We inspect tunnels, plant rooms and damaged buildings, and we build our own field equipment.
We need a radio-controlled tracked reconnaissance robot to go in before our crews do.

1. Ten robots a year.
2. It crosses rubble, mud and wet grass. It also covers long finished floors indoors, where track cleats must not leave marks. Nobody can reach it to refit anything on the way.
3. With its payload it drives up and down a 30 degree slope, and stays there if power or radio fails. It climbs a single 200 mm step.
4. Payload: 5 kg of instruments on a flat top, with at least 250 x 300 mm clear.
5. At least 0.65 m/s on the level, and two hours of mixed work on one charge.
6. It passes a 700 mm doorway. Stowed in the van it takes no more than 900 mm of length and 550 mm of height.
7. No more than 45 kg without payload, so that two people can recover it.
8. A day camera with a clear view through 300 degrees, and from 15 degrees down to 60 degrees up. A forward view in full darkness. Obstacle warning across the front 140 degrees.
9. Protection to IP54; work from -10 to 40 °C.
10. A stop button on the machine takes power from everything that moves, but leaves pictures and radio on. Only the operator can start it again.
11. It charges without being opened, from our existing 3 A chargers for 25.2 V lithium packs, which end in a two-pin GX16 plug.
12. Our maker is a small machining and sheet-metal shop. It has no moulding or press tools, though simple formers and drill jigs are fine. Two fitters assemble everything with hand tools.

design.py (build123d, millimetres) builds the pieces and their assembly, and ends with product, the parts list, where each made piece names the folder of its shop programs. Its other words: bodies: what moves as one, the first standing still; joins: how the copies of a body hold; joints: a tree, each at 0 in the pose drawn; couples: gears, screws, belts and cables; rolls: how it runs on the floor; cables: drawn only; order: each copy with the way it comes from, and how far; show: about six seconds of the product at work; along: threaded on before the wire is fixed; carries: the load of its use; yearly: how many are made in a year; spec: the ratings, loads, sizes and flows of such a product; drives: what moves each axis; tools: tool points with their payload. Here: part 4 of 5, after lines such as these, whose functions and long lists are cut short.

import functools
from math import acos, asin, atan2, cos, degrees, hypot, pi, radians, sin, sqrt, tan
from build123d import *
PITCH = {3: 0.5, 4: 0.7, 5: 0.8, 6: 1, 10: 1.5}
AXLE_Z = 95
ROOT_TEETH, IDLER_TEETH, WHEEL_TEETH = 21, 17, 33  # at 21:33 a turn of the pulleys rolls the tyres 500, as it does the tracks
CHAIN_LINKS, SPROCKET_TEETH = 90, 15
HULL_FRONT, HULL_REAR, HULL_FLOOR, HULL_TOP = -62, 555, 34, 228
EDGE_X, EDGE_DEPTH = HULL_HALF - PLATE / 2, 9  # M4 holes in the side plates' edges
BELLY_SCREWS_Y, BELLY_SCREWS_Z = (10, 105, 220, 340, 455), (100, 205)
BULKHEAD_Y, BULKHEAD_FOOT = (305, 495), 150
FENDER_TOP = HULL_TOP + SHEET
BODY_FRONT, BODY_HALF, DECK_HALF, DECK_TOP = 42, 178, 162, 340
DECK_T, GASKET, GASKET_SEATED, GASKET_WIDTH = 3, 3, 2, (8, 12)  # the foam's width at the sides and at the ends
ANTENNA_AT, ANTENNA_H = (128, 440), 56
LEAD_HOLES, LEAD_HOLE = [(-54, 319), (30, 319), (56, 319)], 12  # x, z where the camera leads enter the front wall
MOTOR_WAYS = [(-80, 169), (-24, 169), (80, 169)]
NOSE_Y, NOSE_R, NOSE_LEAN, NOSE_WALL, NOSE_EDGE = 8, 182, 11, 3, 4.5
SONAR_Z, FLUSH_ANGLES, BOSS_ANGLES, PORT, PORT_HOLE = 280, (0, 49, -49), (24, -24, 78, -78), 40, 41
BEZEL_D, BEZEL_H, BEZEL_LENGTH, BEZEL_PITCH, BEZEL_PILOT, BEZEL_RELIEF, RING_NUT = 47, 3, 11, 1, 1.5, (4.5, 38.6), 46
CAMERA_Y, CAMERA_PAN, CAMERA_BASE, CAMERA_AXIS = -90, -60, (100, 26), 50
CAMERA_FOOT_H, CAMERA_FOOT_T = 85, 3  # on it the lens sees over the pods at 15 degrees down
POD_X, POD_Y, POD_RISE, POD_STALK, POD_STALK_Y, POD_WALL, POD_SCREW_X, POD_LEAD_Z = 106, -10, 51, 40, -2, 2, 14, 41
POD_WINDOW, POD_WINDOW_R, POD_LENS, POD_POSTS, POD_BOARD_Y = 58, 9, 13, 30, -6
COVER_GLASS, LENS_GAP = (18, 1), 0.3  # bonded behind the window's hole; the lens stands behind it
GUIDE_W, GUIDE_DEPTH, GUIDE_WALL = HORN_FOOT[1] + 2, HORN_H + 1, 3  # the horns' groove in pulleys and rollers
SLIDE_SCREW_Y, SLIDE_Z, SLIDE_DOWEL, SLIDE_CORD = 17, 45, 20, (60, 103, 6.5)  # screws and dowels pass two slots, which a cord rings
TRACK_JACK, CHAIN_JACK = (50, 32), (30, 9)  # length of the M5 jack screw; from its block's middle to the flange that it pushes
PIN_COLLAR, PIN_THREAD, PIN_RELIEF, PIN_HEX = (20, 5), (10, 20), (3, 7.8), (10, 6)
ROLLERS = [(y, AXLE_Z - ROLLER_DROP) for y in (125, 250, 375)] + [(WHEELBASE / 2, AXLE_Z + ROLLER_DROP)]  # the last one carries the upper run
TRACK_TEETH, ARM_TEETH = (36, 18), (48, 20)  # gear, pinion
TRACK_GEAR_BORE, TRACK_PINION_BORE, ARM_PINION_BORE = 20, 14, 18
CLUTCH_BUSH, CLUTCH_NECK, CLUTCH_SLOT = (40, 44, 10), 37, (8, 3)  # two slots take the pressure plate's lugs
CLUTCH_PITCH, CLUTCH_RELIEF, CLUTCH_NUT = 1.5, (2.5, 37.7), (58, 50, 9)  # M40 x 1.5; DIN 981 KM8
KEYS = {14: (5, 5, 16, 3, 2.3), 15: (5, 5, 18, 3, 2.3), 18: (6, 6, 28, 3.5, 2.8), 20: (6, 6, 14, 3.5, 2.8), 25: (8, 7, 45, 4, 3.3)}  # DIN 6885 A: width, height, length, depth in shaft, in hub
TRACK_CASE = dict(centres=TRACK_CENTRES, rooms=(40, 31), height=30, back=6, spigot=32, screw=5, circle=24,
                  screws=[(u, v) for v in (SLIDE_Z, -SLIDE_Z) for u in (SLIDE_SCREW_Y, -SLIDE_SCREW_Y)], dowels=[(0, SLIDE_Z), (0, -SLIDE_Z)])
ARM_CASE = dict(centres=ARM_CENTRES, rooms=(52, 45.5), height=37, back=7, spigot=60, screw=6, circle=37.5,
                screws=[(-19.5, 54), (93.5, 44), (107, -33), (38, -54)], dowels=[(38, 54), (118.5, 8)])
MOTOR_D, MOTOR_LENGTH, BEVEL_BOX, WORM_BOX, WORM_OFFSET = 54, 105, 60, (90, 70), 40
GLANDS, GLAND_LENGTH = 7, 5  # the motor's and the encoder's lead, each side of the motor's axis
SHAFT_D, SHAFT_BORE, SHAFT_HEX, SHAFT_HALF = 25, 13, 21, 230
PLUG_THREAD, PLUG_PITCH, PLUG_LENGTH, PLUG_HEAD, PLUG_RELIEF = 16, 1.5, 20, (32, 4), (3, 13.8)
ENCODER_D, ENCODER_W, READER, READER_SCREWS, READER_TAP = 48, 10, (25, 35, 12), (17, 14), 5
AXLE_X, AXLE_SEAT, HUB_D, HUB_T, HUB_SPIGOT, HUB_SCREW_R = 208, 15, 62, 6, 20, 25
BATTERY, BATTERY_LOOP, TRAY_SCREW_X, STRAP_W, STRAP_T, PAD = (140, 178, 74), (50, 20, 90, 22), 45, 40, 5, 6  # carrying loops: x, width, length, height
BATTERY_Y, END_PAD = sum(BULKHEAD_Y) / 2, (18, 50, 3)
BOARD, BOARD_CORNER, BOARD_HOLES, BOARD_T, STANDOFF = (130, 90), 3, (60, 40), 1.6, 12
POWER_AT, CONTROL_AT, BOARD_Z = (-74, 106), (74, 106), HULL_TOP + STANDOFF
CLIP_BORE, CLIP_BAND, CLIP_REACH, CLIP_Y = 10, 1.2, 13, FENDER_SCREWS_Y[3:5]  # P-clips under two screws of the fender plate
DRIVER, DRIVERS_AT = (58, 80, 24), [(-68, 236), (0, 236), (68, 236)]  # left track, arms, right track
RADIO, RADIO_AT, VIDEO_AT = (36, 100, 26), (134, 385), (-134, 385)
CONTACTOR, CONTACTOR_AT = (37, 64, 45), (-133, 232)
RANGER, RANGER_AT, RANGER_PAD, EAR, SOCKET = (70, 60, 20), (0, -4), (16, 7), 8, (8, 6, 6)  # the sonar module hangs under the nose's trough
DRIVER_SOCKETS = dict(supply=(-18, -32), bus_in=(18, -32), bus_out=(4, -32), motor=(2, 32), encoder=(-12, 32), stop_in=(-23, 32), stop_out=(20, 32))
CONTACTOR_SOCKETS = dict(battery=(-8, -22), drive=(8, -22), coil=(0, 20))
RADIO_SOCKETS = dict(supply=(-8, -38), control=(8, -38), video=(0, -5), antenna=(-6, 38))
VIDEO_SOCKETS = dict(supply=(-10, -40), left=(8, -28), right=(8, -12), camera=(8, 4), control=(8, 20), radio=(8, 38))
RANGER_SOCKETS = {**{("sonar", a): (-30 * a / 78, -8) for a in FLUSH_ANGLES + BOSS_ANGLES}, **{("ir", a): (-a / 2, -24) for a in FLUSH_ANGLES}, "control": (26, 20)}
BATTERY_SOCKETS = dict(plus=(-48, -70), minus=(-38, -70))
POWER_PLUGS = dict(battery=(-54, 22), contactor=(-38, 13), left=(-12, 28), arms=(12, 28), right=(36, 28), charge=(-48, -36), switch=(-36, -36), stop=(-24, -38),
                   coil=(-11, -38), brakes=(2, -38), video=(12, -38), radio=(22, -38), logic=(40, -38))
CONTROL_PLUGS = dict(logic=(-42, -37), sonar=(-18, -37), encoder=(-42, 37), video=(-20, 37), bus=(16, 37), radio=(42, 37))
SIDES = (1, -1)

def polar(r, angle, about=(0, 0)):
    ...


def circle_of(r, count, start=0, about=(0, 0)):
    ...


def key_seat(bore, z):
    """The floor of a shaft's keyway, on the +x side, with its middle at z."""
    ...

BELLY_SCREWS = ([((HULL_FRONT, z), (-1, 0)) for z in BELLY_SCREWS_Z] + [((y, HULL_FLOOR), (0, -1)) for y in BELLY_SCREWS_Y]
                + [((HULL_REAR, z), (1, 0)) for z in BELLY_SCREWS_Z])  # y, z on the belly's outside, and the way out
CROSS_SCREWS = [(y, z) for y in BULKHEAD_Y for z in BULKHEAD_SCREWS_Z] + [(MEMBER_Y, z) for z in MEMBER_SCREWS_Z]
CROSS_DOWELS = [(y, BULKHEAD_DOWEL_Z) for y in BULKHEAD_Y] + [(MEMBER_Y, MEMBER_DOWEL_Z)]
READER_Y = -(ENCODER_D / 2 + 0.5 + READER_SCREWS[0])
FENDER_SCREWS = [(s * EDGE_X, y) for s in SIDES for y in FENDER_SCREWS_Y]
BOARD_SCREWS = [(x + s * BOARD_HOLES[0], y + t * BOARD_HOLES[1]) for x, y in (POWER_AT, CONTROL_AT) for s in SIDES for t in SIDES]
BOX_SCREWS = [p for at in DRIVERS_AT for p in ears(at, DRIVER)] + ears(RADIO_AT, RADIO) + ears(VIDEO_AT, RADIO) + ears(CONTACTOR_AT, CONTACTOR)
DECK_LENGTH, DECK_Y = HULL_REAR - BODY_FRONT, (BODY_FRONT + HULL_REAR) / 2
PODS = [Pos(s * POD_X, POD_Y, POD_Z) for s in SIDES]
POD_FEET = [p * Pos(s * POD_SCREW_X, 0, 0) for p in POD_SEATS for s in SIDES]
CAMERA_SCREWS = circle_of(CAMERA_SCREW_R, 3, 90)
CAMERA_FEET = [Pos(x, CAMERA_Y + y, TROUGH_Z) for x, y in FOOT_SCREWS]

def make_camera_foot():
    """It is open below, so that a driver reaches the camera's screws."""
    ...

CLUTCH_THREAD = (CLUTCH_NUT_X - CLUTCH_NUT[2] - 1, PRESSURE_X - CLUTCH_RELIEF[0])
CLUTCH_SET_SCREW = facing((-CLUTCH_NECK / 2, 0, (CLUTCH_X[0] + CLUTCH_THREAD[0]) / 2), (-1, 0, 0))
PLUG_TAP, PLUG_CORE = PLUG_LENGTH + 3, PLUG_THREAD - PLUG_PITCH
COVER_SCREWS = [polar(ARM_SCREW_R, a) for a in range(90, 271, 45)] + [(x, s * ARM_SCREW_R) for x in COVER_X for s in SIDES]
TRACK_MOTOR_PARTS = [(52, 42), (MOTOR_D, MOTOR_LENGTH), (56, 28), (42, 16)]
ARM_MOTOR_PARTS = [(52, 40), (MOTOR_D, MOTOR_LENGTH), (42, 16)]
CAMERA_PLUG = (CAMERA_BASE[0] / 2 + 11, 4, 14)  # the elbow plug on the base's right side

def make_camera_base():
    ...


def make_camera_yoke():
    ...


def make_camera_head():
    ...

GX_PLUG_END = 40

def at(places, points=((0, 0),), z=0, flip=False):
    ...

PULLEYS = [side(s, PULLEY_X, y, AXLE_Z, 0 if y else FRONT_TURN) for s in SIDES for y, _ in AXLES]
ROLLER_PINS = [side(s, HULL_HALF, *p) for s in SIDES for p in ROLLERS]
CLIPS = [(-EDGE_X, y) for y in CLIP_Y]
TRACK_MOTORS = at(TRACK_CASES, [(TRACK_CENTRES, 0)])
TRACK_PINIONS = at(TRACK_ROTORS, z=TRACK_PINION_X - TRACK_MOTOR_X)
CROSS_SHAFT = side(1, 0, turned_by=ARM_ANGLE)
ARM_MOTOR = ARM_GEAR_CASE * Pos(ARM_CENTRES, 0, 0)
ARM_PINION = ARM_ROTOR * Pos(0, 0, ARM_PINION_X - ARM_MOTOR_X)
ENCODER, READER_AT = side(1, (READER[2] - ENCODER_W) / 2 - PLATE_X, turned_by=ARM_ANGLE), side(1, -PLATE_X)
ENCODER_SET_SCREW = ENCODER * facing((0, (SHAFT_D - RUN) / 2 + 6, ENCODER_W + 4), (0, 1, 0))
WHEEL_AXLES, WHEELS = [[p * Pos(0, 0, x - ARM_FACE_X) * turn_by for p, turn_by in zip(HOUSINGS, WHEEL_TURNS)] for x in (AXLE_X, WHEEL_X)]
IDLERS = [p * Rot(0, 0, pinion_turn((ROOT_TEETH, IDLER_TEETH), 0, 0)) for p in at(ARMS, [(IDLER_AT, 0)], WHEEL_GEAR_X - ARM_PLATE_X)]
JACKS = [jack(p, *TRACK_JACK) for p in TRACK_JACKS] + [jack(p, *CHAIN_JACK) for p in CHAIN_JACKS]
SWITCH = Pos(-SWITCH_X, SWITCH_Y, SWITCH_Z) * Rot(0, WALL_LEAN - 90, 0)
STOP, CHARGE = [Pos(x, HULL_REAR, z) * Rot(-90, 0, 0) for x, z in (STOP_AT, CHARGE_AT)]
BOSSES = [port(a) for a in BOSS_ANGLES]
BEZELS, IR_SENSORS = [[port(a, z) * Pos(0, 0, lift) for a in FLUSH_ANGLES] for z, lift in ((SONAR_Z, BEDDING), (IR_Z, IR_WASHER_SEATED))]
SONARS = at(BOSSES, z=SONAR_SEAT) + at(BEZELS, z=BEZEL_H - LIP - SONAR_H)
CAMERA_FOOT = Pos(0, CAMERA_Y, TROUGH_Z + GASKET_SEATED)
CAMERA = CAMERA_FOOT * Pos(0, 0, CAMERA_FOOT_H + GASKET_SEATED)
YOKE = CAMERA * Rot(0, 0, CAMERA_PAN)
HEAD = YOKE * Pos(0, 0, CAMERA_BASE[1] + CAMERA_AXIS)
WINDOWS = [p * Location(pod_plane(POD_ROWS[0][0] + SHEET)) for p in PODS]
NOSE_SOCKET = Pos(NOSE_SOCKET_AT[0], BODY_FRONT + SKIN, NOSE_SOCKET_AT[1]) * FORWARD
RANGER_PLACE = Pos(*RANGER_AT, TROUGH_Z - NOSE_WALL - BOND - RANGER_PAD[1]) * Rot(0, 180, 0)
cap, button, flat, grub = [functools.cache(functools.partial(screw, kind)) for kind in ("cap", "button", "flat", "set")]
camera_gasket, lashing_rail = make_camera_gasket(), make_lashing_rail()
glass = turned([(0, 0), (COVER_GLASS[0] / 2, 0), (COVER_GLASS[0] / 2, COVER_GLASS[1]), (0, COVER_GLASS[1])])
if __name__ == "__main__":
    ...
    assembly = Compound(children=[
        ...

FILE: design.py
        *[p * glass for p in at(WINDOWS, z=-COVER_GLASS[1])],  # Cover glass
        *[p * button(4, 10) for p in at(POD_FEET, z=-NOSE_WALL, flip=True)],  # Pod screw
        *[p * Pos(0, 0, -GASKET) * camera_gasket for p in (CAMERA_FOOT * Rot(0, 0, 60), CAMERA)],  # Camera gasket
        CAMERA_FOOT * make_camera_foot(),  # Camera foot-1
        CAMERA * make_camera_base(),  # Camera base-1
        YOKE * make_camera_yoke(),  # Camera yoke-1
        HEAD * make_camera_head(),  # Camera head-1
        *[p * button(4, 10) for p in at(CAMERA_FEET, z=-NOSE_WALL, flip=True) + at([CAMERA_FOOT], CAMERA_SCREWS, CAMERA_FOOT_H - CAMERA_FOOT_T, True)],  # Camera screw
    ])


# ---- Wiring ----
def spot(place, x=0, y=0, z=0):
    return tuple((place * Pos(x, y, z)).position)


def lead(d, corners, finish="black rubber"):
    """A cable along straight runs, bent at 3.3 diameters' radius."""
    points = [Vector(p) for p in corners]
    ways = [(b - a).normalized() for a, b in zip(points, points[1:])]
    through = [(points[0], ways[0])]
    for p, a, b in zip(points[1:], ways, ways[1:]):
        reach = 3.3 * d * tan(radians(a.get_angle(b)) / 2)
        through += [(p - a * reach, a), (p + b * reach, b)]
    through.append((points[-1], ways[-1]))
    return {"d": d, "finish": finish, "through": [["hull", [round(v, 2) for v in p], [round(v, 3) for v in way]] for p, way in through]}


def rise(point, z):
    return [point, (*point[:2], z)]


def bridge(d, a, b, z, finish="grey rubber", by=()):
    """A lead between two plugs that look up."""
    return lead(d, rise(a, z) + [(*p, z) for p in by] + rise(b, z)[::-1], finish)


def plugs(where, offsets, z):
    return {name: (where[0] + x, where[1] + y, z) for name, (x, y) in offsets.items()}


POWER, CONTROL = plugs(POWER_AT, POWER_PLUGS, BOARD_Z + BOARD_T), plugs(CONTROL_AT, CONTROL_PLUGS, BOARD_Z + BOARD_T)
DRIVERS = [plugs(where, DRIVER_SOCKETS, FENDER_TOP + DRIVER[2] + SOCKET[2]) for where in DRIVERS_AT]
LINK, VIDEO = [plugs(where, sockets, FENDER_TOP + RADIO[2] + SOCKET[2]) for where, sockets in ((RADIO_AT, RADIO_SOCKETS), (VIDEO_AT, VIDEO_SOCKETS))]
RANGING = {name: spot(RANGER_PLACE, x, y, RANGER[2] + SOCKET[2]) for name, (x, y) in RANGER_SOCKETS.items()}
POLES = plugs(CONTACTOR_AT, CONTACTOR_SOCKETS, FENDER_TOP + CONTACTOR[2] + SOCKET[2])
CELLS = plugs((0, BATTERY_Y), BATTERY_SOCKETS, BULKHEAD_FOOT + BATTERY[2] + SOCKET[2])
SIGNAL_Z, MOTOR_Z, SUPPLY_Z, MAIN_Z = 278, 290, 300, 310  # the levels on which the leads cross the body
SENSOR_Z, LOOP_Z = 261, 238  # and the nose


def supply_leads():
    pole = lambda point, x, y: (point[0] + x, point[1] + y, point[2])
    leads = [bridge(5.5, CELLS["plus"], pole(POWER["battery"], 0, -3.6), MAIN_Z, "red rubber", [(-105, 200)]),
             bridge(5.5, CELLS["minus"], pole(POWER["battery"], 0, 3.6), MAIN_Z - 6, "black rubber", [(-100, 200)]),
             bridge(5.5, pole(POWER["contactor"], -3.6, 0), POLES["battery"], MAIN_Z + 7, "red rubber"),
             bridge(5.5, pole(POWER["contactor"], 3.6, 0), POLES["drive"], MAIN_Z + 13, "red rubber"),
             bridge(4, POWER["coil"], POLES["coil"], SUPPLY_Z - 3, by=[(-146, 110), (-146, 200)]),
             bridge(3, POWER["brakes"], DRIVERS[0]["stop_in"], SIGNAL_Z - 4, "yellow rubber", [(-104, 190)])]
    leads += [bridge(3, a["stop_out"], b["stop_in"], SIGNAL_Z - 4, "yellow rubber") for a, b in zip(DRIVERS, DRIVERS[1:])]
    leads += [bridge(6, POWER[name], driver["supply"], SUPPLY_Z + 7 * k, "red rubber") for k, (name, driver) in enumerate(zip(("left", "arms", "right"), DRIVERS))]
    leads += [bridge(4, POWER["video"], VIDEO["supply"], SIGNAL_Z + 6, by=[(-106, 190), (-106, 290)]), bridge(4, POWER["radio"], LINK["supply"], MAIN_Z + 14, by=[(110, 190)]),
              bridge(5, POWER["logic"], CONTROL["logic"], SIGNAL_Z + 10)]
    return leads


def panel_leads():
    """From main switch, charging socket and stop button. They run through the clips, beside the battery's hatch."""
    leads, loop = [], (CLIP_REACH - EDGE_X, FENDER_TOP + CLIP_BORE / 2 + CLIP_BAND)
    for s, finish in zip(SIDES, ("red rubber", "black rubber")):
        for d, name, place, tag, free, angle, top in ((2.4, "switch", SWITCH, (0, 5 * s, -34), 16, 180, SUPPLY_Z - 5), (2.8, "charge", CHARGE, (3.8 * s, 0, -14), 16, -60, SIGNAL_Z - 2),
                                                      (2, "stop", STOP, (4 * s, 0, -34), 11, 60, SIGNAL_Z + 9)):
            (x, z), plug = polar(3, angle + 30 * s, loop), (POWER[name][0] + s * 1.8, *POWER[name][1:])
            behind, top = [] if name == "switch" else [(x, BULKHEAD_Y[1] + 12 + 2 * s, z + 22)], top + 1.6 * s
            run = [spot(place, *tag), spot(place, *tag[:2], tag[2] - free), *behind, (x, CLIP_Y[1] + 22, z), (x, CLIP_Y[0] - 25 + 1.5 * (z - loop[1]), z), (x, CLIP_Y[0] - 40 + 1.5 * (z - loop[1]), top)]
            leads.append(lead(d, run + rise(plug, top)[::-1], finish))
    return leads


def motor_leads():
    """To each drive: one cable for motor and brake, one for its encoder."""
    track_end = BEVEL_BOX / 2 + sum(length for _, length in TRACK_MOTOR_PARTS) + GLAND_LENGTH
    arm_end = WORM_BOX[0] / 2 + sum(length for _, length in ARM_MOTOR_PARTS) + GLAND_LENGTH
    leads = []
    for d, socket, gland, shift, top in ((7, "motor", GLANDS, -2.5, MOTOR_Z + 1), (4, "encoder", -GLANDS, 4, MOTOR_Z - 6)):
        for driver, way, motor in zip(DRIVERS, MOTOR_WAYS, (TRACK_MOTORS[1], ARM_MOTOR, TRACK_MOTORS[0])):
            x = way[0] - shift * (1 if way[0] > 0 else -1)
            if motor is ARM_MOTOR:
                start, out = [spot(motor, arm_end + k, WORM_OFFSET, gland - WORM_BOX[1] / 2) for k in (0, 3.5 * d)]
                below = [start, out, (x, *out[1:]), (x, way[1], out[2])]
            else:
                start = spot(motor, track_end, 0, gland - BEVEL_BOX / 2)
                below = [start, (start[0], way[1], AXLE_Z), (x, way[1], HULL_TOP - 40)]
            past = [(x - 8, driver["supply"][1] + 6, top)] * (motor is ARM_MOTOR)
            leads.append(lead(d, below + [(x, way[1], top)] + past + rise(driver[socket], top)[::-1]))
    return leads


def signal_leads():
    reader, (way_x, way_y) = spot(READER_AT, READER_Y, READER[1] / 2, READER[2] / 2), MOTOR_WAYS[0]
    leads = [bridge(3, a["bus_out"], b["bus_in"], SIGNAL_Z, by=[(a["supply"][0], a["supply"][1] + 14)]) for a, b in ((DRIVERS[2], DRIVERS[1]), (DRIVERS[1], DRIVERS[0]))]
    leads += [bridge(3, CONTROL["bus"], DRIVERS[2]["bus_in"], SIGNAL_Z), bridge(3, CONTROL["radio"], LINK["control"], SIGNAL_Z),
             bridge(3, CONTROL["video"], VIDEO["control"], MAIN_Z + 19, by=[(-105, 285)]), bridge(5, VIDEO["radio"], LINK["video"], MAIN_Z, "blue rubber", [(-100, 515), (100, 515)]),
             lead(3, rise((*ANTENNA_AT, DECK_TOP - 10), MAIN_Z) + [(145, 530, MAIN_Z), (145, 530, SIGNAL_Z)] + rise(LINK["antenna"], SIGNAL_Z)[::-1]),  # its loop lets the deck lift
             lead(3, rise(reader, 190) + [(way_x + 1.5, way_y - 5.3, 190), (way_x + 1.5, way_y - 5.3, SIGNAL_Z - 8)] + rise(CONTROL["encoder"], SIGNAL_Z - 8)[::-1], "grey rubber"),
             lead(4, [spot(NOSE_SOCKET, z=-12), spot(NOSE_SOCKET, z=-36), (*spot(NOSE_SOCKET, z=-36)[:2], SIGNAL_Z + 2)] + rise(CONTROL["sonar"], SIGNAL_Z + 2)[::-1], "grey rubber"),
             lead(6, rise(RANGING["control"], LOOP_Z) + [(-75, -10, LOOP_Z), (-75, -85, LOOP_Z), (0, -85, LOOP_Z + 4), spot(NOSE_SOCKET, z=GX_PLUG_END + 40), spot(NOSE_SOCKET, z=GX_PLUG_END)], "grey rubber")]
    leads += [lead(2.5, [spot(p), spot(p, z=-18)] + rise(RANGING["sonar", a], SENSOR_Z)[::-1]) for p, a in zip(SONARS, BOSS_ANGLES + FLUSH_ANGLES)]
    leads += [lead(2.5, [spot(p, z=-26), spot(p, z=-34), (*spot(p, z=-60)[:2], SENSOR_Z - 4)] + rise(RANGING["ir", a], SENSOR_Z - 4)[::-1]) for p, a in zip(IR_SENSORS, FLUSH_ANGLES)]
    (x, z), back = LEAD_HOLES[2], spot(CAMERA * Pos(CAMERA_PLUG), y=20)
    leads.append(lead(6, [back, (back[0], -20, back[2]), (x, 15, z), (x, 110, z), (-110, 290, z)] + rise(VIDEO["camera"], z)[::-1]))
    for pod, (x, z), name in zip(PODS[::-1], LEAD_HOLES, ("left", "right")):
        start = spot(pod, 0, POD_BOARD_Y, POD_LEAD_Z)
        leads.append(lead(3.5, [start, (start[0], 24, start[2]), (x, 24, start[2] - 12), (x, 24, z), (x, 110, z), (x / 10 - 120, 290, z)] + rise(VIDEO[name], z)[::-1]))
    return leads


# ---- Order of assembly ----
ABOVE, BELOW, AHEAD, BEHIND = [0, 0, 1], [0, 0, -1], [0, -1, 0], [0, 1, 0]


def copies(name, count, batch=1):
    """The names of the first, second ... batch of count copies."""
    return [f"{name}-{count * (batch - 1) + k + 1}" for k in range(count)]


def one(name, k=1):
    return copies(name, 1, k)


def normal(place, sign=1):
    return [round(sign * v, 4) for v in Plane(place).z_dir]


def put(names, way=None, travel=30):
    return {"put": names, "from": way, "travel": travel} if way else {"put": names}


def wind(names):
    return {"put": names, "in_place": "wound"}


def group(name, steps, way, travel):
    """Built on the bench, then put in as one."""
    return [{"group": name, "steps": steps}, put(["@" + name], way, travel)]


def jack_steps(n, screw, out):
    way = normal(JACKS[n - 1][1])
    return [*group(f"jack {n}", [put(one("Jack block", n)), put(one("Jack nut", n), way), put(screw, way, 55)], out, 30), put(copies("Jack block screw", 2, n), out)]


def side_steps(s, k):
    out, inward, key_way = [s, 0, 0], [-s, 0, 0], normal(TRACK_PINIONS[k - 1] * Location(key_seat(TRACK_PINION_BORE, 0)))
    drive = [put(one("Track gear case", k)), put(copies("Slide dowel", 2, k), out), put(one("Track motor", k) + one("Track motor shaft", k), inward, 40),
             put(copies("Track motor screw", 4, k), out, 50), {"put": one("Track pinion key", k), "path": [[6 * v for v in key_way], [30 * s, 0, 0]]},
             put(one("Track pinion", k), out), put(one("Track pinion circlip", k), out)]
    return [put(one("Right side plate" if s > 0 else "Left side plate")), put(one("Stub axle", k), out), put(copies("Stub screw", 6, k), out, 80),
            put(one("Slide cord", k), out), put(one("Rear stub axle", k), out),
            put(copies("Shaft O-ring", 2, k), out), put(copies("Bush", 2, k), out), put(copies("Bush", 2, k + 2), inward), put(one("Drive shaft", k), out, 110),
            put(one("Track gear key", k), BEHIND), put(one("Track gear", k), inward), put(one("Track gear circlip", k), inward),
            *group(f"track drive {k}", drive, inward, 40), put(copies("Slide washer", 4, k), out), put(copies("Slide screw", 4, k), out),
            *jack_steps(k, one("Track jack screw", k), out), put(copies("Roller pin", 4, k), out), put(copies("Roller nut", 4, k), inward)]


def arm_drive_steps():
    out, inward, key_way = [1, 0, 0], [-1, 0, 0], normal(ARM_PINION * Location(key_seat(ARM_PINION_BORE, 0)))
    # The clutch is set on the bench, against a torque wrench
    clutch = [put(one("Clutch hub")), put(one("Clutch lining", 2), inward, 50), *group("arm gear", [put(one("Arm gear")), put(one("Clutch bush"), out)], inward, 50),
              *[put(one(name), inward, 40) for name in ("Clutch lining", "Pressure plate", "Clutch spring", "Clutch nut")]]
    drive = [put(one("Arm gear case")), put(copies("Case dowel", 2), out), put(one("Arm motor") + one("Arm motor shaft"), inward, 50), put(copies("Arm motor screw", 4), out, 50),
             {"put": one("Arm pinion key"), "path": [[7 * v for v in key_way], [40, 0, 0]]}, put(one("Arm pinion"), out, 40), put(one("Arm pinion circlip"), out)]
    return [put(one("Cross shaft"), inward, 420), put(one("Arm gear key"), normal(CROSS_SHAFT * Location(key_seat(SHAFT_D, 0)))), *group("clutch", clutch, inward, 350),
            put(one("Clutch set screw"), normal(CROSS_SHAFT * CLUTCH_SET_SCREW)), *group("arm drive", drive, inward, 350), put(copies("Case screw", 4), out),
            put(one("Encoder ring"), inward, 170), put(one("Encoder set screw"), normal(ENCODER_SET_SCREW))]


def bearing(name, k):
    return one(f"{name} bearing inner", k) + one(f"{name} bearing outer", k)


def track_steps(s, k):
    """The endless track is laid round its two pulleys on the bench, and the three go onto the stub axles together, with the rear one slid forward.
    Each run is drawn aside for its rollers; then the jack screw tightens the track."""
    out, steps = [s, 0, 0], []
    for n in (2 * k - 1, 2 * k):
        hub = [put(one("Pulley", n)), put(bearing("Pulley", 2 * n - 1), out, 70), put(one("Pulley spacer", n), out, 60), put(bearing("Pulley", 2 * n), out)]
        steps += group(f"pulley {n}", hub, out, 120)
    rollers = copies("Roller", len(ROLLERS), k)
    rollers = [put(names, out, 80) | {"aside": {f"Track-{k}": [0, 0, way * GUIDE_DEPTH]}} for names, way in ((rollers[:-1], -1), (rollers[-1:], 1))]
    return [*group(f"track {k}", steps + [wind(one("Track", k))], out, 120), put(copies("Pulley circlip", 2, k), out, 70), put(copies("Drive flange", 2, k), out, 70),
            put(copies("Drive flange screw", 12, k), out), *rollers, put(copies("Roller shim", 4, k), out), put(copies("Roller circlip", 4, k), out)]


def body_steps():
    steps = [put(one("Fender plate")), put(copies("Box nut", len(BOX_SCREWS)), BELOW), put(copies("Standoff", len(BOARD_SCREWS)), BELOW), put(copies("Large grommet", 3), ABOVE)]
    for s, k, name in ((1, 1, "Right wall"), (-1, 2, "Left wall")):
        wall = [put(one(name)), {"put": copies("Wall nut", 4, k), "path": [[0, 0, 8], [-40 * s, 0, 0]]}, {"put": copies("Deck nut", 2, k), "path": [[0, 0, -8], [-40 * s, 0, 0]]}]
        wall += [put(one("Main switch"), normal(SWITCH), 45), put(one("Switch nut"), normal(SWITCH, -1), 45)] * (s < 0)
        steps += [*group(name.lower(), wall, ABOVE, 30), put(copies("Wall screw", 4, k), BELOW)]
    front = [put(one("Front wall")), put(copies("Pod lead grommet", 2) + one("Camera lead grommet"), AHEAD), put(one("Nose socket"), BEHIND), put(one("Panel nut", 3), AHEAD)]
    rear = [put(one("Rear wall")), put(one("Stop button"), BEHIND, 45), put(one("Panel nut", 1), AHEAD, 45), put(one("Charging socket"), AHEAD), put(one("Panel nut", 2), BEHIND),
            put(one("Charging cap"), BEHIND)]
    return steps + [*group("front wall", front, AHEAD, 30), *group("rear wall", rear, BEHIND, 50), put(copies("End wall screw", 8), BELOW)]


def nose_steps():
    steps = [put(one("Nose shell"))]
    for k in (1, 2):
        axis = normal(POD_FEET[0])
        steps += group(f"nose block {k}", [put(one("Nose block", k)), put(one("Insert M4", k), BELOW)], BELOW, 30)
        steps += group(f"nose lug {k}", [put(one("Nose lug", k)), put(one("Insert M4", k + 2), BEHIND)], BEHIND, 30)
        steps += group(f"module pad {k}", [put(one("Module pad", k)), put(one("Insert M3", k + 2 * len(BOSSES)), BELOW)], BELOW, 80)
        steps.append(put(one("Pod gasket", k), axis))
        window = group(f"window {k}", [put(one("Pod window", k)), put(one("Cover glass", k), BEHIND)], AHEAD, 30)
        steps += group(f"pod {k}", [put(one("Pod", k)), put(copies("Insert M4", 2, k + 2), normal(POD_FEET[0], -1)), put(one("Pod lead grommet", k + 2), BEHIND), put(one("Night camera", k), AHEAD),
                                    put(copies("Night camera screw", 2, k), AHEAD), *window], axis, 30)
        steps.append(put(copies("Pod screw", 2, k), normal(POD_FEET[0], -1), 15))
    camera = one("Camera base") + one("Camera yoke") + one("Camera head")
    foot = [put(one("Camera foot")), put(copies("Insert M4", 11)[8:], BELOW), put(one("Camera gasket", 2), ABOVE), put(camera, ABOVE, 60), put(copies("Camera screw", 3, 2), BELOW, 100)]
    steps += [put(one("Camera gasket"), ABOVE, 60), *group("camera", foot, ABOVE, 60), put(copies("Camera screw", 3), BELOW, 80)]
    for k, place in enumerate(BOSSES, 1):
        way = normal(place)
        cap = group(f"sonar cap {k}", [put(one("Sonar cap", k)), put(one("Sonar", k), normal(place, -1))], way, 30)
        steps += group(f"sonar boss {k}", [put(one("Sonar boss", k)), put(copies("Insert M3", 2, k), way), *cap, put(copies("Sonar cap screw", 2, k), way)], way, 30)
    for k, place in enumerate(BEZELS, 1):
        way, back = normal(place), normal(place, -1)
        steps += group(f"sonar bezel {k}", [put(one("Sonar bezel", k)), put(one("Sonar", k + len(BOSSES)), back)], way, 30)
        steps += [put(one("Ring nut", k), back, 15), put(one("Sensor washer", k), way), put(one("Infrared sensor", k), way, 35), put(one("Sensor nut", k), back, 30)]
    return steps + [put(one("Sonar module"), BELOW, 80), put(copies("Module screw", 2), BELOW, 80)]  # the ten sensors are plugged in on the bench


def arm_steps(s, k):
    """The cross shaft enters first and centres the root gear; a turn of the near hub then clocks that gear's hexagon."""
    out, inward = [s, 0, 0], [-s, 0, 0]
    steps = [put(one("Arm plate", k)), put(one("Idler pin", k), inward), put(one("Arm flange", k), inward), put(copies("Arm flange screw", 6, k), out), put(one("Housing cord", k), out)]
    screws = [[put(copies("Short housing screw", 6, k), out)], [put(copies("Housing washer", 2, k + 2), out), put(copies("Far housing screw", 2, k), out)]]
    for w, housing, fixing, gear in zip((2 * k - 1, 2 * k), ("Wheel housing", "Far housing"), screws, ("Wheel gear", "End sprocket")):
        hub = [put(one(housing, k)), put(bearing("Wheel", 2 * w - 1), out, 60), put(one("Wheel spacer", w), out, 50), put(bearing("Wheel", 2 * w), out),
               put(one("Wheel circlip", w), out), put(one("Wheel seal", w), out)]
        key_way = normal(WHEEL_AXLES[w - 1] * Location(key_seat(AXLE_SEAT, 0)))
        steps += [*group(f"wheel housing {w}", hub, out, 30), *fixing, put(one("Wheel axle", w), out, 80), {"put": one("Axle key", w), "path": [[3.2 * v for v in key_way], [-30 * s, 0, 0]]},
                  put(one(gear, k), inward, 40), put(one("Axle washer", w), inward), put(one("Axle screw", w), inward)]
    # The chain is laid round its sprockets and closed by its connecting link, then tightened by the jack screw
    steps += [wind(one("Long chain", k)), *jack_steps(k + 2, one("Chain jack screw", k), out), put(one("Guide screw", k), out, 40), put(one("Chain guide", k), inward, 40)]
    steps += [put(one("Idler shim", 2 * k - 1), inward), *group(f"idler {k}", [put(one("Idler gear", k)), put(one("Idler bearing", k) + one("Idler needles", k), out)], inward, 30), put(one("Idler shim", 2 * k), inward)]
    steps += group(f"root gear {k}", [put(one("Root gear", k)), put(one("Shaft O-ring", 4 + k), out), put(one("Bush", 8 + k), out)], inward, 30)
    steps += group(f"arm case {k}", [put(one("Arm case", k)), put(one("Root seal", k), out, 45), put(one("Oil plug washer", k), inward), put(one("Oil plug", k), inward)], inward, 60)
    steps += [put(copies("Arm screw", len(COVER_SCREWS), k), out), put(copies("Housing washer", 2, k), out), put(copies("Long housing screw", 2, k), out), put(one("Guide nut", k), inward)]
    return [*group(f"arm {k}", steps, out, 60), put(one("End plug", k), out)]


def wheel_steps(s, w):
    out, inward = [s, 0, 0], [-s, 0, 0]
    wheel = [put(one("Tyre", w)), put(one("Rim half", 2 * w - 1), inward, 60), put(one("Rim half", 2 * w), out, 60), put(copies("Rim screw", 6, w), out, 50), put(copies("Rim nut", 6, w), inward, 50)]
    return [*group(f"wheel {w}", wheel, out, 60), put(copies("Wheel screw", 4, w), out, 50)]


def assembly_order():
    right, left, belly_screws = [1, 0, 0], [-1, 0, 0], copies("Belly screw", 2 * len(BELLY_SCREWS))
    dowels = [copies("Bulkhead dowel", len(CROSS_DOWELS), k) for k in (1, 2)]
    box = [put(one("Battery tray")), put(copies("Bulkhead", 2), ABOVE), put(copies("Tray screw", 4), BELOW), put(one("Battery end pad", 1), BEHIND), put(one("Battery end pad", 2), AHEAD),
           put(dowels[0][:-1], right), put(dowels[1][:-1], left)]
    member = [put(one("Front member")), put(dowels[0][-1:], right), put(dowels[1][-1:], left)]
    reader = [put(one("Encoder reader"), right), put(copies("Reader screw", 2), right)]
    ends = 2 * len(BELLY_SCREWS_Z)
    steps = side_steps(1, 1) + arm_drive_steps() + group("battery box", box, left, 30) + group("front member", member, left, 30) + [put(copies("Bulkhead screw", len(CROSS_SCREWS), 1), right)]
    steps += group("left side", side_steps(-1, 2) + reader, left, 230) + [put(copies("Bulkhead screw", len(CROSS_SCREWS), 2), left)]
    steps += [put(one("Belly"), BELOW, 210), put(belly_screws[:ends] + copies("Front screw", 4), AHEAD), put(belly_screws[ends:-ends], BELOW), put(belly_screws[-ends:], BEHIND)]
    steps += track_steps(1, 1) + track_steps(-1, 2) + group("body", body_steps(), ABOVE, 30)
    steps += [put(copies(name, count), ABOVE, 120) for name, count in (("Fender screw", len(FENDER_SCREWS) - len(CLIPS)), ("Cable clip", len(CLIPS)), ("Clip screw", len(CLIPS)))]
    steps += [put(one(name), ABOVE, 200) for name in ("Battery", "Battery pad", "Battery strap")] + [put(copies("Strap screw", 2), ABOVE, 120)]
    steps += [{"put": one(name), "path": [[0, 0, 20], [-20 * s, 0, 0], [0, 0, 100]]} for name, s in (("Radio", 1), ("Video encoder", -1), ("Contactor", -1))]
    steps += [put(copies("Motor driver", 3) + one("Power board") + one("Control board"), ABOVE, 120)]
    steps += [put(copies("Box screw", len(BOX_SCREWS)) + copies("Board screw", len(BOARD_SCREWS)), ABOVE, 120)]
    steps += [put(one("Nose plug"), AHEAD)] + group("nose", nose_steps(), AHEAD, 230) + [put(copies("Nose screw", 2, 1), BELOW, 20), put(copies("Nose screw", 2, 2), BEHIND, 20)]
    for k, s in enumerate(SIDES, 1):
        steps += arm_steps(s, k) + wheel_steps(s, 2 * k - 1) + wheel_steps(s, 2 * k)
    deck = [put(one("Deck")), put(copies("Deck side spacer", 4), ABOVE), put(copies("Deck end spacer", 4), BELOW), put(one("Deck gasket"), BELOW),
            put(one("Antenna"), ABOVE), put(one("Antenna nut"), BELOW)]
    return steps + [*group("deck", deck, ABOVE, 30), put(copies("Lashing rail", 2), ABOVE), put(copies("Deck screw", 4) + copies("Rail screw", 4), ABOVE)]


# ---- Product ----
PAINT, BARE, STEEL, BLACK = "#31464a paint", "aluminium", "blackened steel", "#16181a plastic"
HANDS = ("right", "left")
WHEEL_NAMES = [f"{hand} {end} wheel" for hand in HANDS for end in ("near", "far")]
PULLEY_NAMES = [f"{hand} {end} pulley" for hand in HANDS for end in ("front", "rear")]
ROLLER_NAMES = [f"{hand} roller {k + 1}" for hand in HANDS for k in range(len(ROLLERS))]
AL_5052, AL_6061, AL_7075 = "aluminium 5052-H32", "aluminium 6061-T6", "aluminium 7075-T6"
C45, ALLOY, CASE_STEEL = "steel C45", "alloy steel 42CrMo4", "case-hardening steel 16MnCr5"


def thread(male, d, pitch, start, end):
    return {"male": male, "d": d, "pitch": pitch, "from": list(start), "to": list(end)}


def axial(male, d, pitch, z0, z1):
    return [thread(male, d, pitch, (0, 0, z0), (0, 0, z1))]


def tapped_face(points, m, z0, z1):
    return [thread(False, m, PITCH[m], (*p, z0), (*p, z1)) for p in points]


def made(name, material, finish, folder=None, **more):
    return {name: {"folder": folder or name.lower().replace(" ", "_"), "material": material, "finish": finish, **more}}


def bought(name, what, finish=None, material=None, grams=None, **more):
    words = {"bought": what, "finish": finish, "material": material, "grams": grams, **more}
    return {name: {word: value for word, value in words.items() if value is not None}}


def standard(what, *names, finish=None):
    return {name: bought(name, what, finish)[name] for name in names}


def moving_bodies():
    bodies = {"hull": one("Right side plate"), "pan": one("Camera yoke"), "tilt": one("Camera head")}
    per_arm = {"Arm plate": 1, "Arm case": 1, "Arm screw": len(COVER_SCREWS), "Arm flange": 1, "Arm flange screw": 6, "End plug": 1, "Root seal": 1, "Idler pin": 1, "Idler shim": 2,
               "Long chain": 1, "Chain guide": 1, "Guide screw": 1, "Guide nut": 1, "Oil plug": 1, "Oil plug washer": 1, "Chain jack screw": 1, "Wheel housing": 1, "Far housing": 1,
               "Housing cord": 1, "Housing washer": 4, "Long housing screw": 2, "Far housing screw": 2, "Short housing screw": 6, "Wheel bearing outer": 4, "Wheel circlip": 2, "Wheel seal": 2}
    bodies["arms"] = [c for name, count in per_arm.items() for c in copies(name, 2 * count)] + copies("Jack block", 2, 2) + copies("Jack nut", 2, 2) + copies("Jack block screw", 4, 2)
    # The clutch slips only under a blow, so its gear counts with the arms
    bodies["arms"] += copies("Clutch lining", 2) + [f"{name}-1" for name in ("Cross shaft", "Arm gear key", "Clutch hub", "Clutch set screw", "Clutch bush", "Arm gear", "Pressure plate",
                                                                            "Clutch spring", "Clutch nut", "Encoder ring", "Encoder set screw")]
    bodies["arm pinion"] = [f"{name}-1" for name in ("Arm motor shaft", "Arm pinion key", "Arm pinion", "Arm pinion circlip")]
    for k, name in enumerate(PULLEY_NAMES, 1):
        n = (k + 1) // 2
        bodies[name] = one("Pulley", k) + one("Pulley spacer", k) + copies("Pulley bearing outer", 2, k) + one("Drive flange", k) + copies("Drive flange screw", 6, k)
        bodies[name] += one("Root gear", n) + one("Bush", 8 + n) + one("Shaft O-ring", 4 + n) if k % 2 else [f"{p}-{n}" for p in ("Drive shaft", "Track gear key", "Track gear", "Track gear circlip")]
    for k, name in enumerate(WHEEL_NAMES, 1):
        per_wheel = {"Wheel axle": 1, "Axle key": 1, "Axle washer": 1, "Axle screw": 1, "Wheel spacer": 1, "Wheel bearing inner": 2, "Rim half": 2, "Tyre": 1, "Rim screw": 6, "Rim nut": 6, "Wheel screw": 4}
        bodies[name] = [c for p, count in per_wheel.items() for c in copies(p, count, k)] + one("Wheel gear" if k % 2 else "End sprocket", (k + 1) // 2)
    bodies |= {f"{hand} pinion": [f"{p}-{k}" for p in ("Track motor shaft", "Track pinion key", "Track pinion", "Track pinion circlip")] for k, hand in enumerate(HANDS, 1)}
    bodies |= {f"{hand} idler": one("Idler gear", k) + one("Idler bearing", k) + one("Idler needles", k) for k, hand in enumerate(HANDS, 1)}
    return bodies | {name: one("Roller", k) for k, name in enumerate(ROLLER_NAMES, 1)}


def hinge(name, on, place, moves=None, axis=(1, 0, 0), **more):
    return {"name": name, "type": "hinge", "on": on, "moves": moves or name, "at": list(spot(place)), "axis": list(axis), **more}


def all_joints():
    joints = [hinge("swing", "hull", CROSS_SHAFT, "arms"), hinge("arm pinion", "hull", ARM_PINION),
              hinge("pan", "hull", YOKE, axis=ABOVE, range=[-170 - CAMERA_PAN, 170 - CAMERA_PAN]), hinge("tilt", "pan", HEAD, axis=polar(-1, CAMERA_PAN) + (0,), range=[-20, 70])]
    joints += [hinge(name, "hull", p) for name, p in zip(PULLEY_NAMES[1::2] + ROLLER_NAMES + [f"{hand} pinion" for hand in HANDS], PULLEYS[1::2] + ROLLER_PINS + TRACK_PINIONS)]
    return joints + [hinge(name, "arms", p) for name, p in zip(PULLEY_NAMES[::2] + [f"{hand} idler" for hand in HANDS] + WHEEL_NAMES, PULLEYS[::2] + IDLERS + WHEELS)]


def all_couples():
    couples = [{"follows": "arm pinion", "drive": "swing", "ratio": -ARM_TEETH[0] / ARM_TEETH[1], "between": ["Arm pinion-1", "Arm gear-1"]}]
    for k, hand in enumerate(HANDS, 1):
        rear, pulley, track = f"{hand} rear pulley", f"Pulley-{2 * k}", f"Track-{k}"
        couples += [{"follows": f"{hand} pinion", "drive": rear, "ratio": -TRACK_TEETH[0] / TRACK_TEETH[1], "between": [f"Track pinion-{k}", f"Track gear-{k}"]},
                    {"follows": f"{hand} front pulley", "drive": rear, "between": [f"Pulley-{2 * k - 1}", pulley], "belt": track},
                    {"follows": f"{hand} idler", "drive": f"{hand} front pulley", "ratio": -ROOT_TEETH / IDLER_TEETH, "between": [f"Idler gear-{k}", f"Root gear-{k}"]},
                    {"follows": f"{hand} near wheel", "drive": f"{hand} idler", "ratio": -IDLER_TEETH / WHEEL_TEETH, "between": [f"Wheel gear-{k}", f"Idler gear-{k}"]},
                    {"follows": f"{hand} far wheel", "drive": f"{hand} near wheel", "between": [f"End sprocket-{k}", f"Wheel gear-{k}"], "belt": f"Long chain-{k}"}]
        couples += [{"follows": f"{hand} roller {n}", "drive": rear, "between": [roller, pulley], "belt": track} for n, roller in enumerate(copies("Roller", len(ROLLERS), k), 1)]
    return couples

def all_joins():
    def each(name, hosts, how, first=1):
        return [[f"{name}-{k}", host, how] for k, host in enumerate(hosts, first)]

    def twice(names, times=2):
        return [name for name in names for _ in range(times)]

    def by_side(first, second):
        return [f"{name}-{k}" for k in (1, 2) for name in (first, second)]

    walls, stubs, housings = one("Right wall") + one("Left wall"), by_side("Stub axle", "Rear stub axle"), by_side("Wheel housing", "Far housing")
    plates, ends = one("Right side plate") + one("Left side plate"), one("Front wall") + one("Rear wall")
    seams = [(a, b) for a in plates for b in one("Belly") + one("Fender plate")] + [(a, "Fender plate-1") for a in walls + ends + one("Belly")] + [(a, b) for a in walls for b in ends]
    seams += [("Nose shell-1", "Fender plate-1"), ("Nose shell-1", "Front wall-1"), ("Antenna-1", "Deck-1"),
              ("Main switch-1", "Left wall-1"), ("Stop button-1", "Rear wall-1"), ("Charging socket-1", "Rear wall-1"), ("Front member-1", "Belly-1")]
    seams += [*zip(copies("Roller pin", 2 * len(ROLLERS)), twice(plates, len(ROLLERS))), *zip(stubs[::2] + copies("Jack block", 2), plates * 2)]
    seams += zip(copies("Arm case", 2) + housings[::2], copies("Arm plate", 2) * 2)
    return (each("Bush", stubs + stubs + copies("Root gear", 2), "press") + each("Bulkhead dowel", (copies("Bulkhead", 2) + one("Front member")) * 2, "press")
            + each("Slide dowel", twice(copies("Track gear case", 2)), "press") + each("Case dowel", one("Arm gear case") * 2, "press")
            + each("Pulley bearing outer", twice(copies("Pulley", 4)), "press") + each("Clutch bush", one("Arm gear"), "press")
            + each("Idler pin", copies("Arm plate", 2), "press") + each("Idler bearing", copies("Idler gear", 2), "press")
            + each("Wheel bearing inner", twice(copies("Wheel axle", 4)), "press") + each("Wheel seal", housings, "press") + each("Root seal", copies("Arm case", 2), "press")
            + each("Wall nut", twice(walls, 4), "press") + each("Deck nut", twice(walls), "press") + each("Deck side spacer", one("Deck") * 4, "press")
            + each("Box nut", one("Fender plate") * len(BOX_SCREWS), "press") + each("Standoff", one("Fender plate") * len(BOARD_SCREWS), "press")
            # The nuts, standoffs and spacers above are clinched, so the sheet flows into a groove in each; the inserts are set hot
            + each("Insert M4", copies("Nose block", 2) + copies("Nose lug", 2) + twice(copies("Pod", 2)) + one("Camera foot") * 3, "press") + each("Insert M3", twice(copies("Sonar boss", 4)) + copies("Module pad", 2), "press")
            + each("Nose block", one("Nose shell") * 2, "glue") + each("Nose lug", one("Nose shell") * 2, "glue") + each("Sonar boss", one("Nose shell") * 4, "glue")
            + each("Sonar", copies("Sonar cap", 4) + copies("Sonar bezel", 3), "glue") + each("Sonar bezel", one("Nose shell") * 3, "glue") + each("Pod window", copies("Pod", 2), "glue")
            + each("Cover glass", copies("Pod window", 2), "glue") + each("Module pad", one("Nose shell") * 2, "glue")
            + each("Battery pad", one("Battery strap"), "glue") + each("Deck gasket", one("Deck"), "glue") + each("Deck end spacer", one("Deck") * 4, "glue") + each("Battery end pad", copies("Bulkhead", 2), "glue")
            # Thread-locker is listed where a screw turns about its own axis; every other screw without a lock nut has it too
            + each("Axle screw", copies("Wheel axle", 4), "glue") + each("End plug", one("Cross shaft") * 2, "glue") + each("Clutch nut", one("Clutch hub"), "glue")
            # Liquid gasket closes these seams, the screws in them and the outer leads in their grommets; it parts with a knife
            # and leaves the load to the screws and nuts
            + [[a, b, "glue"] for a, b in seams])


TRACK_DRIVE = "bevel planetary gear motor 24 V 150 W, 20:1, with spring brake 24 V 6 W and encoder"
ARM_DRIVE = "worm gear motor 24 V 150 W, 480:1, self-locking, with encoder"
PAN_TILT = "pan-tilt zoom camera 12 V 8 W, with home switches, and geared motors on a feed separate from the picture's"
PULLEY_BEARING = "ball bearing 6908-2RS C3, 40 x 62 x 12"
NEEDLE_BEARING = "drawn cup needle bearing HK1210, 12 x 16 x 10"
SHIM_RING = "shim ring 12 x 18 x 1, steel, DIN 988"
ANGLE_ENCODER = "absolute magnetic ring encoder 5 V, bore 25"

product = {
    "name": "Wheel-leg-track reconnaissance robot",
    "yearly": 10,
    "pieces": {
        **made("Right side plate", AL_7075, PAINT, "side_plate_right"), **made("Left side plate", AL_7075, PAINT, "side_plate_left"), **made("Bulkhead", AL_6061, BARE),
        **made("Belly", AL_5052, PAINT), **made("Front member", AL_6061, BARE), **made("Battery tray", AL_5052, BARE), **made("Battery strap", AL_5052, BARE),
        **made("Battery pad", "foam", "black foam"), **made("Battery end pad", "foam", "black foam"),
        **made("Fender plate", AL_5052, PAINT), **made("Deck", AL_5052, PAINT), **made("Deck gasket", "foam", "black foam"),
        **made("Right wall", AL_5052, PAINT, "side_wall_right"), **made("Left wall", AL_5052, PAINT, "side_wall_left"), **made("Front wall", AL_6061, PAINT), **made("Rear wall", AL_6061, PAINT),
        **made("Nose shell", "ABS", PAINT), **made("Nose block", "PA12", "grey plastic"), **made("Nose lug", "PA12", "grey plastic"), **made("Module pad", "PA12", "grey plastic"), **made("Sonar boss", "PA12", PAINT),
        **made("Sonar cap", AL_6061, PAINT), **made("Sonar bezel", AL_6061, PAINT, threads=axial(True, PORT, BEZEL_PITCH, -BEZEL_RELIEF[0], -BEZEL_LENGTH)),
        **made("Pod", "PA12", "#16181a paint"), **made("Pod gasket", "rubber EPDM", "black rubber"), **made("Pod window", "acrylic", BLACK),
        **made("Camera gasket", "foam", "black foam"), **made("Camera foot", "PA12", "#16181a paint"), **made("Lashing rail", AL_7075, "black anodised aluminium"),
        **made("Stub axle", AL_7075, "black anodised aluminium"), **made("Pulley", AL_6061, "black anodised aluminium"), **made("Pulley spacer", AL_6061, BARE), **made("Drive flange", AL_7075, "black anodised aluminium"),
        **made("Roller", "acetal (POM)", BLACK), **made("Roller pin", ALLOY, "zinc steel", threads=axial(True, PIN_THREAD[0], PITCH[10], -PIN_RELIEF[0], -PIN_THREAD[1])),
        **made("Rear stub axle", AL_7075, "black anodised aluminium"), **made("Jack block", AL_6061, "black anodised aluminium"),
        **made("Drive shaft", ALLOY, STEEL), **made("Track gear", ALLOY, "steel"), **made("Track pinion", ALLOY, "steel"),
        **made("Arm gear", ALLOY, "steel"), **made("Arm pinion", ALLOY, "steel"), **made("Track gear case", AL_6061, BARE), **made("Arm gear case", AL_6061, BARE),
        **made("Clutch hub", ALLOY, "steel", threads=axial(True, CLUTCH_BUSH[0], CLUTCH_PITCH, *CLUTCH_THREAD[::-1])), **made("Pressure plate", C45, "steel"),
        **made("Cross shaft", ALLOY, STEEL, threads=[t for s in SIDES for t in axial(False, PLUG_THREAD, PLUG_PITCH, s * SHAFT_HALF, s * (SHAFT_HALF - PLUG_TAP))]),
        **made("End plug", "stainless steel 303", "stainless steel", threads=axial(True, PLUG_THREAD, PLUG_PITCH, -PLUG_RELIEF[0], -PLUG_LENGTH)),
        **made("Arm case", AL_6061, PAINT), **made("Arm plate", AL_7075, PAINT), **made("Arm flange", C45, STEEL), **made("Root gear", ALLOY, "steel"),
        **made("Idler gear", ALLOY, "steel"), **made("Idler pin", CASE_STEEL, "steel"), **made("Wheel gear", ALLOY, "steel"), **made("End sprocket", C45, STEEL),
        **made("Chain guide", "acetal (POM)", "white plastic"), **made("Far housing", AL_6061, PAINT),
        **made("Wheel housing", AL_6061, PAINT), **made("Wheel spacer", AL_6061, BARE), **made("Wheel axle", C45, "zinc steel"), **made("Rim half", AL_5052, "#3a3b3c paint"),
        **made("Power board", "FR4", "green"), **made("Control board", "FR4", "green"),

        **bought("Track", "rubber track 64 x 1500, steel cords, 75 pairs of drive lugs, 75 guide horns, 30 cleats", "#2b3536 rubber", "rubber", 1500),
        **bought("Tyre", "foam-filled rubber tyre 10 x 2.50-6.5, 60 kg", "#2b3232 rubber", "rubber", 780),
        **bought("Long chain", f"roller chain 06B-1, simplex, {CHAIN_LINKS} pitches", "steel", "steel", 351),
        **bought("Idler bearing", NEEDLE_BEARING, "steel", "steel", 2.53), **bought("Idler needles", NEEDLE_BEARING, "steel", "steel", 2.07),
        **bought("Clutch lining", "friction disc 80 x 44.3 x 2 for a torque limiter, friction 0.3", "#5a4a3a plastic", "plastic", 14),
        **bought("Clutch bush", "plain bush 40 x 44 x 10, plastic", "grey plastic", "plastic", 3.9),
        **bought("Clutch spring", "disc spring 80 x 41 x 3, 5.3 high when free, drawn as fitted at 10.5 kN", STEEL, "spring steel", 87),
        **bought("Clutch nut", "slotted round nut DIN 981 KM8, M40x1.5", "steel", "steel", 84, threads=axial(False, CLUTCH_BUSH[0], CLUTCH_PITCH, 0, CLUTCH_NUT[2])),
        **bought("Slide cord", "O-ring cord 1.8, NBR, joined into a ring 315 long", "black rubber", "rubber NBR", 1),
        **bought("Housing cord", "O-ring cord 1.8, NBR, joined into a ring 175 long", "black rubber", "rubber NBR", 0.6),
        **bought("Slide washer", "bonded seal M5, 5.7 x 10 x 1, nitrile", "zinc steel", "steel", 0.3),
        **bought("Oil plug washer", "bonded seal M6, 6.7 x 11 x 1, nitrile, 400 bar", "zinc steel", "steel", 0.34),
        **bought("Cover glass", "optical glass window 18 x 1", "clear", "glass", 0.6),
        **bought("Track motor", TRACK_DRIVE, "black paint", "steel", 2000, threads=tapped_face(circle_of(TRACK_CASE["circle"], 4, 45), 5, 0, -12)),
        **bought("Track motor shaft", TRACK_DRIVE, "steel", "steel", 60),
        **bought("Arm motor", ARM_DRIVE, "grey paint", "steel", 3000, threads=tapped_face(circle_of(ARM_CASE["circle"], 4, 45), 6, 0, -12)),
        **bought("Arm motor shaft", ARM_DRIVE, "steel", "steel", 110),
        **bought("Encoder ring", ANGLE_ENCODER, BARE, "aluminium", 55, threads=[thread(False, 4, PITCH[4], (0, 18.5, ENCODER_W + 4), (0, SHAFT_D / 2, ENCODER_W + 4))]),
        **bought("Encoder reader", "read head 5 V for a magnetic ring encoder", BLACK, "plastic", 15),
        **bought("Camera base", PAN_TILT, BLACK, "plastic", 330, threads=tapped_face(CAMERA_SCREWS, 4, 0, 8)), **bought("Camera yoke", PAN_TILT, "#4b5456 plastic", "plastic", 110),
        **bought("Camera head", PAN_TILT, "#9aa3a8 paint", "plastic", 190), **bought("Night camera", "board camera 12 V 2 W with infrared lamps, 38 x 38", BLACK, "plastic", 25),
        **bought("Sonar", "electrostatic sonar transducer 50 kHz, 36 across", "#c9a050 paint", "steel", 8),
        **bought("Infrared sensor", "infrared proximity sensor M12, 5 V", "#25302f plastic", "plastic", 14, threads=axial(True, 12, 1, 0, -26)),
        **bought("Sensor washer", "flat rubber washer 12.2 x 17 x 1.5, EPDM", "black rubber", "rubber EPDM", 0.2),
        **bought("Sonar module", "ranging module 5 V 2 W, 8 sonar and 4 infrared inputs", BARE, "aluminium", 80),
        **bought("Motor driver", "servo driver 24 V 10 A, 20 A peak, CAN, encoder input; its stop input enables the bridge (STO) and feeds the brake output; "
                 "its over-voltage cut-out, set to 30.5 V, switches both off", "black anodised aluminium", "aluminium", 170),
        **bought("Contactor", "DC contactor 48 V 80 A, coil 24 V 6 W with suppressor, with mirror contact", BLACK, "plastic", 190),
        **bought("Radio", "radio modem 12 V 6 W, data and video", BARE, "aluminium", 160), **bought("Video encoder", "video encoder 12 V 5 W, three cameras, with a separate 12 V feed passed through to one camera's motors", BARE, "aluminium", 140),
        **bought("Antenna", "stub antenna 2.4 GHz with bulkhead socket", BLACK, "plastic", 10, threads=axial(True, 6, 1, 0, -10)),
        **bought("Battery", "lithium-ion battery pack 25.2 V 15 Ah 60 A, with protection circuit, fuse, thermistor and two carrying loops", "blue plastic", "plastic", 2600),
        **bought("Main switch", "sealed rocker switch 22 mm, on-off, 10 A 36 V", BLACK, "plastic", 18, threads=axial(True, 22, 1, 0, -12)),
        **bought("Stop button", "emergency stop button 16 mm, 30 mm head, twist release, 1 NC", "red plastic", "plastic", 20, threads=axial(True, 16, 1, 0, -9.5)),
        **bought("Charging socket", "GX aviation connector, 16 mm panel socket, 2 pins, 125 V, 7 A", "chrome", "zinc", 9, threads=axial(True, 16, 1, 0, 11)),
        **bought("Nose socket", "GX aviation connector, 16 mm panel socket, 4 pins, 125 V, 5 A", "chrome", "zinc", 11.8, threads=axial(True, 16, 1, 0, 11)),
        **bought("Nose plug", "GX aviation plug GX16-4, 4 contacts, 7 mm cable, 200 V, 5 A", "chrome", "zinc", 23.6, threads=axial(False, 16, 1, 4.6, 11.5)),
        **bought("Charging cap", "screw-on dust cap M16x1 with sealing disc, for the charging socket", "chrome", "zinc", 6, threads=axial(False, 16, 1, 5.5, 11.5)),
        **bought("Switch nut", "thin panel nut M22x1, hexagon 25, 3 thick, brass", "brass", "brass", 4, threads=axial(False, 22, 1, 0, 3)),
        **bought("Panel nut", "thin panel nut M16x1, hexagon 19, 2.5 thick, brass", "chrome", "brass", 2.4, threads=axial(False, 16, 1, 0, 2.5)),
        **bought("Sensor nut", "thin panel nut M12x1, hexagon 17, 4 thick, brass", "brass", "brass", 4.7, threads=axial(False, 12, 1, 0, 4)),
        **bought("Ring nut", "slotted round panel nut M40x1, 46 wide, 4 thick, aluminium", BARE, "aluminium", 4.3, threads=axial(False, PORT, BEZEL_PITCH, 0, 4)),
        **bought("Large grommet", "snap-in rubber grommet, hole 20, bore 15, for 2 mm sheet", "black rubber", "rubber", 2),
        **bought("Pod lead grommet", "snap-in rubber grommet, hole 12, bore 4, for 2 mm sheet", "black rubber", "rubber", 1),
        **bought("Camera lead grommet", "snap-in rubber grommet, hole 12, bore 6.4, for 2 mm sheet", "black rubber", "rubber", 1),
        **bought("Pulley bearing inner", PULLEY_BEARING, "steel", "steel", 40), **bought("Pulley bearing outer", PULLEY_BEARING, "steel", "steel", 70),
        **standard("BEARING 6003", "Wheel bearing inner", "Wheel bearing outer"),
        **bought("Bush", "flanged plain bush 25 x 28 x 16.5, flange 35, plastic", "grey plastic", "plastic", 3.7),
        **bought("Roller shim", SHIM_RING, "steel", "steel", 1.1), **bought("Idler shim", SHIM_RING, "steel", "steel", 1.1), **standard("ORING 25x1.8", "Shaft O-ring"),
        **bought("Roller circlip", "shaft circlip DIN 471 12 x 1, groove 11.5 x 1.1", STEEL, "spring steel", 0.5, flexible=True),
        **bought("Deck end spacer", "plain aluminium distance ring 3.2 x 6 x 2", BARE, "aluminium", 0.1),
        **bought("Deck side spacer", "self-clinching unthreaded standoff, bore 3.2, 5.4 x 5", "zinc steel", "steel", 0.6),
        **bought("Cable clip", "screw-down nylon cable clip for a 10 mm bundle, M4", BLACK, "pa6", 0.85),
        **bought("Wheel seal", "rotary shaft seal 22 x 35 x 7, type A, nbr", "black rubber", "rubber NBR", 6), **bought("Root seal", "rotary shaft seal 35 x 42 x 4, type A, nbr", "black rubber", "rubber NBR", 3),
        **bought("Pulley circlip", "shaft circlip DIN 471 40 x 1.75, groove 37.5 x 1.85", STEEL, "spring steel", 6, flexible=True),
        **bought("Track gear circlip", "shaft circlip DIN 471 20 x 1.2, groove 19 x 1.3", STEEL, "spring steel", 1.3, flexible=True),
        **bought("Arm pinion circlip", "shaft circlip DIN 471 18 x 1.2, groove 17 x 1.3", STEEL, "spring steel", 1.1, flexible=True),
        **bought("Track pinion circlip", "shaft circlip DIN 471 14 x 1, groove 13.4 x 1.1", STEEL, "spring steel", 0.6, flexible=True),
        **bought("Wheel circlip", "bore circlip DIN 472 35 x 1.5, groove 37 x 1.6", STEEL, "spring steel", 3.5, flexible=True),
        **{name: {"bought": "parallel key DIN6885 A {} x {} x {}, steel C45".format(*KEYS[d]), "finish": "steel", "material": "steel"}
           for name, d in (("Track gear key", TRACK_GEAR_BORE), ("Track pinion key", TRACK_PINION_BORE), ("Arm gear key", SHAFT_D), ("Arm pinion key", ARM_PINION_BORE), ("Axle key", AXLE_SEAT))},
        **bought("Axle washer", "large or penny washer ISO7093 M6, 18 x 1.6, zinc steel", "zinc steel", "steel", 2.8),
        **standard("ISO4762 M3x6", "Module screw"), **standard("ISO4762 M3x8", "Box screw"), **standard("ISO4762 M3x16", "Reader screw"), **standard("ISO4762 M4x10", "Short housing screw", finish=STEEL),
        **standard("ISO4762 M4x12", "Arm screw", "Far housing screw", finish=STEEL), **standard("ISO4762 M4x20", "Long housing screw", finish=STEEL), **standard("ISO4762 M5x25", "Slide screw", finish=STEEL),
        **standard(f"ISO4017 M5x{TRACK_JACK[0]}", "Track jack screw", finish=STEEL), **standard(f"ISO4017 M5x{CHAIN_JACK[0]}", "Chain jack screw", finish=STEEL),
        **standard("ISO4035 M5", "Jack nut", finish=STEEL), **standard("ISO10642 M4x16", "Jack block screw", finish=STEEL), **standard("ISO7089 M4", "Housing washer", finish=STEEL),
        **standard("ISO4762 M6x35", "Guide screw", finish=STEEL), **standard("ISO7040 M6", "Guide nut", finish=STEEL), **standard("ISO7380 M6x6", "Oil plug", finish="zinc steel"),
        **standard("ISO4762 M5x12", "Stub screw", "Rim screw"), **standard("ISO4762 M5x16", "Bulkhead screw", "Case screw", "Drive flange screw", finish=STEEL),
        **standard("ISO4762 M6x10", "Wheel screw"), **standard("ISO4762 M6x12", "Arm flange screw", finish=STEEL),
        **standard("ISO7380 M3x6", "Wall screw", "Board screw", "Sonar cap screw", finish="zinc steel"), **standard("ISO7380 M3x10", "Deck screw", finish=STEEL), **standard("ISO7380 M3x12", "Rail screw", finish=STEEL),
        **standard("ISO7380 M4x8", "Front screw", "Nose screw", finish="zinc steel"), **standard("ISO7380 M4x10", "Pod screw", "Camera screw"), **standard("ISO7380 M6x12", "Axle screw"),
        **standard("ISO7380 M4x10", "Belly screw", "Tray screw", "Fender screw", "End wall screw", finish=STEEL), **standard("ISO7380 M4x12", "Strap screw", "Clip screw"),
        **standard("ISO10642 M5x16", "Track motor screw"), **standard("ISO10642 M6x16", "Arm motor screw"), **standard("TAPPING 2.2x6.5", "Night camera screw"),
        **standard("ISO4026 M6x6", "Clutch set screw"), **standard("ISO4026 M4x6", "Encoder set screw"), **standard("ISO2338 4x12", "Bulkhead dowel", "Case dowel"),
        **standard(f"ISO2338 4x{SLIDE_DOWEL}", "Slide dowel"),
        **standard("ISO7040 M10", "Roller nut"), **standard("ISO4035 M6", "Antenna nut"), **standard("ISO7040 M5", "Rim nut"),
        **standard("CLINCH M3", "Wall nut", "Deck nut", "Box nut"), **standard("STANDOFF M3x12", "Standoff"),
        **standard("INSERT M3x4", "Insert M3"), **standard("INSERT M4x6", "Insert M4"),
    },
    "bodies": moving_bodies(),
    "joins": all_joins(),
    "joints": all_joints(),
    "couples": all_couples(),
    # Each motor gives 0.41 N m at 3500 rpm. Tracks: 40:1 at 87%; a 30 degree slope with payload asks 11 N m a side on the tracks, and 13 on the tyres.
    # Swing: 1152:1 at 35%. On the tyres, hull and payload ask 107 N m, and the track motors' reaction adds 28 (56 at their peak).
    # The drivers' current limits (16 A for a track, 10 A for the swing) set the peaks; a blow beyond 195 N m slips the clutch, and the hull settles on its tracks.
    # The motors' heat, some 100 W, leaves through their aluminium cases and the closed hull's square metre of skin.
    "drives": [*[{"joint": f"{hand} rear pulley", "by": [f"Track motor-{k}", f"Track motor shaft-{k}"], "rated": 14, "peak": 28, "speed": 525, "brake": True} for k, hand in enumerate(HANDS, 1)],
               {"joint": "swing", "by": ["Arm motor-1", "Arm motor shaft-1"], "rated": 160, "peak": 185, "speed": 18},
               {"joint": "pan", "by": ["Camera base-1", "Camera yoke-1"], "rated": 0.4, "peak": 0.6, "speed": 60},
               {"joint": "tilt", "by": ["Camera yoke-1", "Camera head-1"], "rated": 0.25, "peak": 0.4, "speed": 40}],
    "rolls": {"along": AHEAD, "wheels": [[f"{hand} rear pulley", f"Pulley-{2 * k}"] for k, hand in enumerate(HANDS, 1)]},
    "tools": [{"on": "Deck-1", "at": [0, DECK_Y, DECK_TOP], "payload_kg": 5}],
    "carries": [{"on": ["Deck-1"], "newtons": 50}],
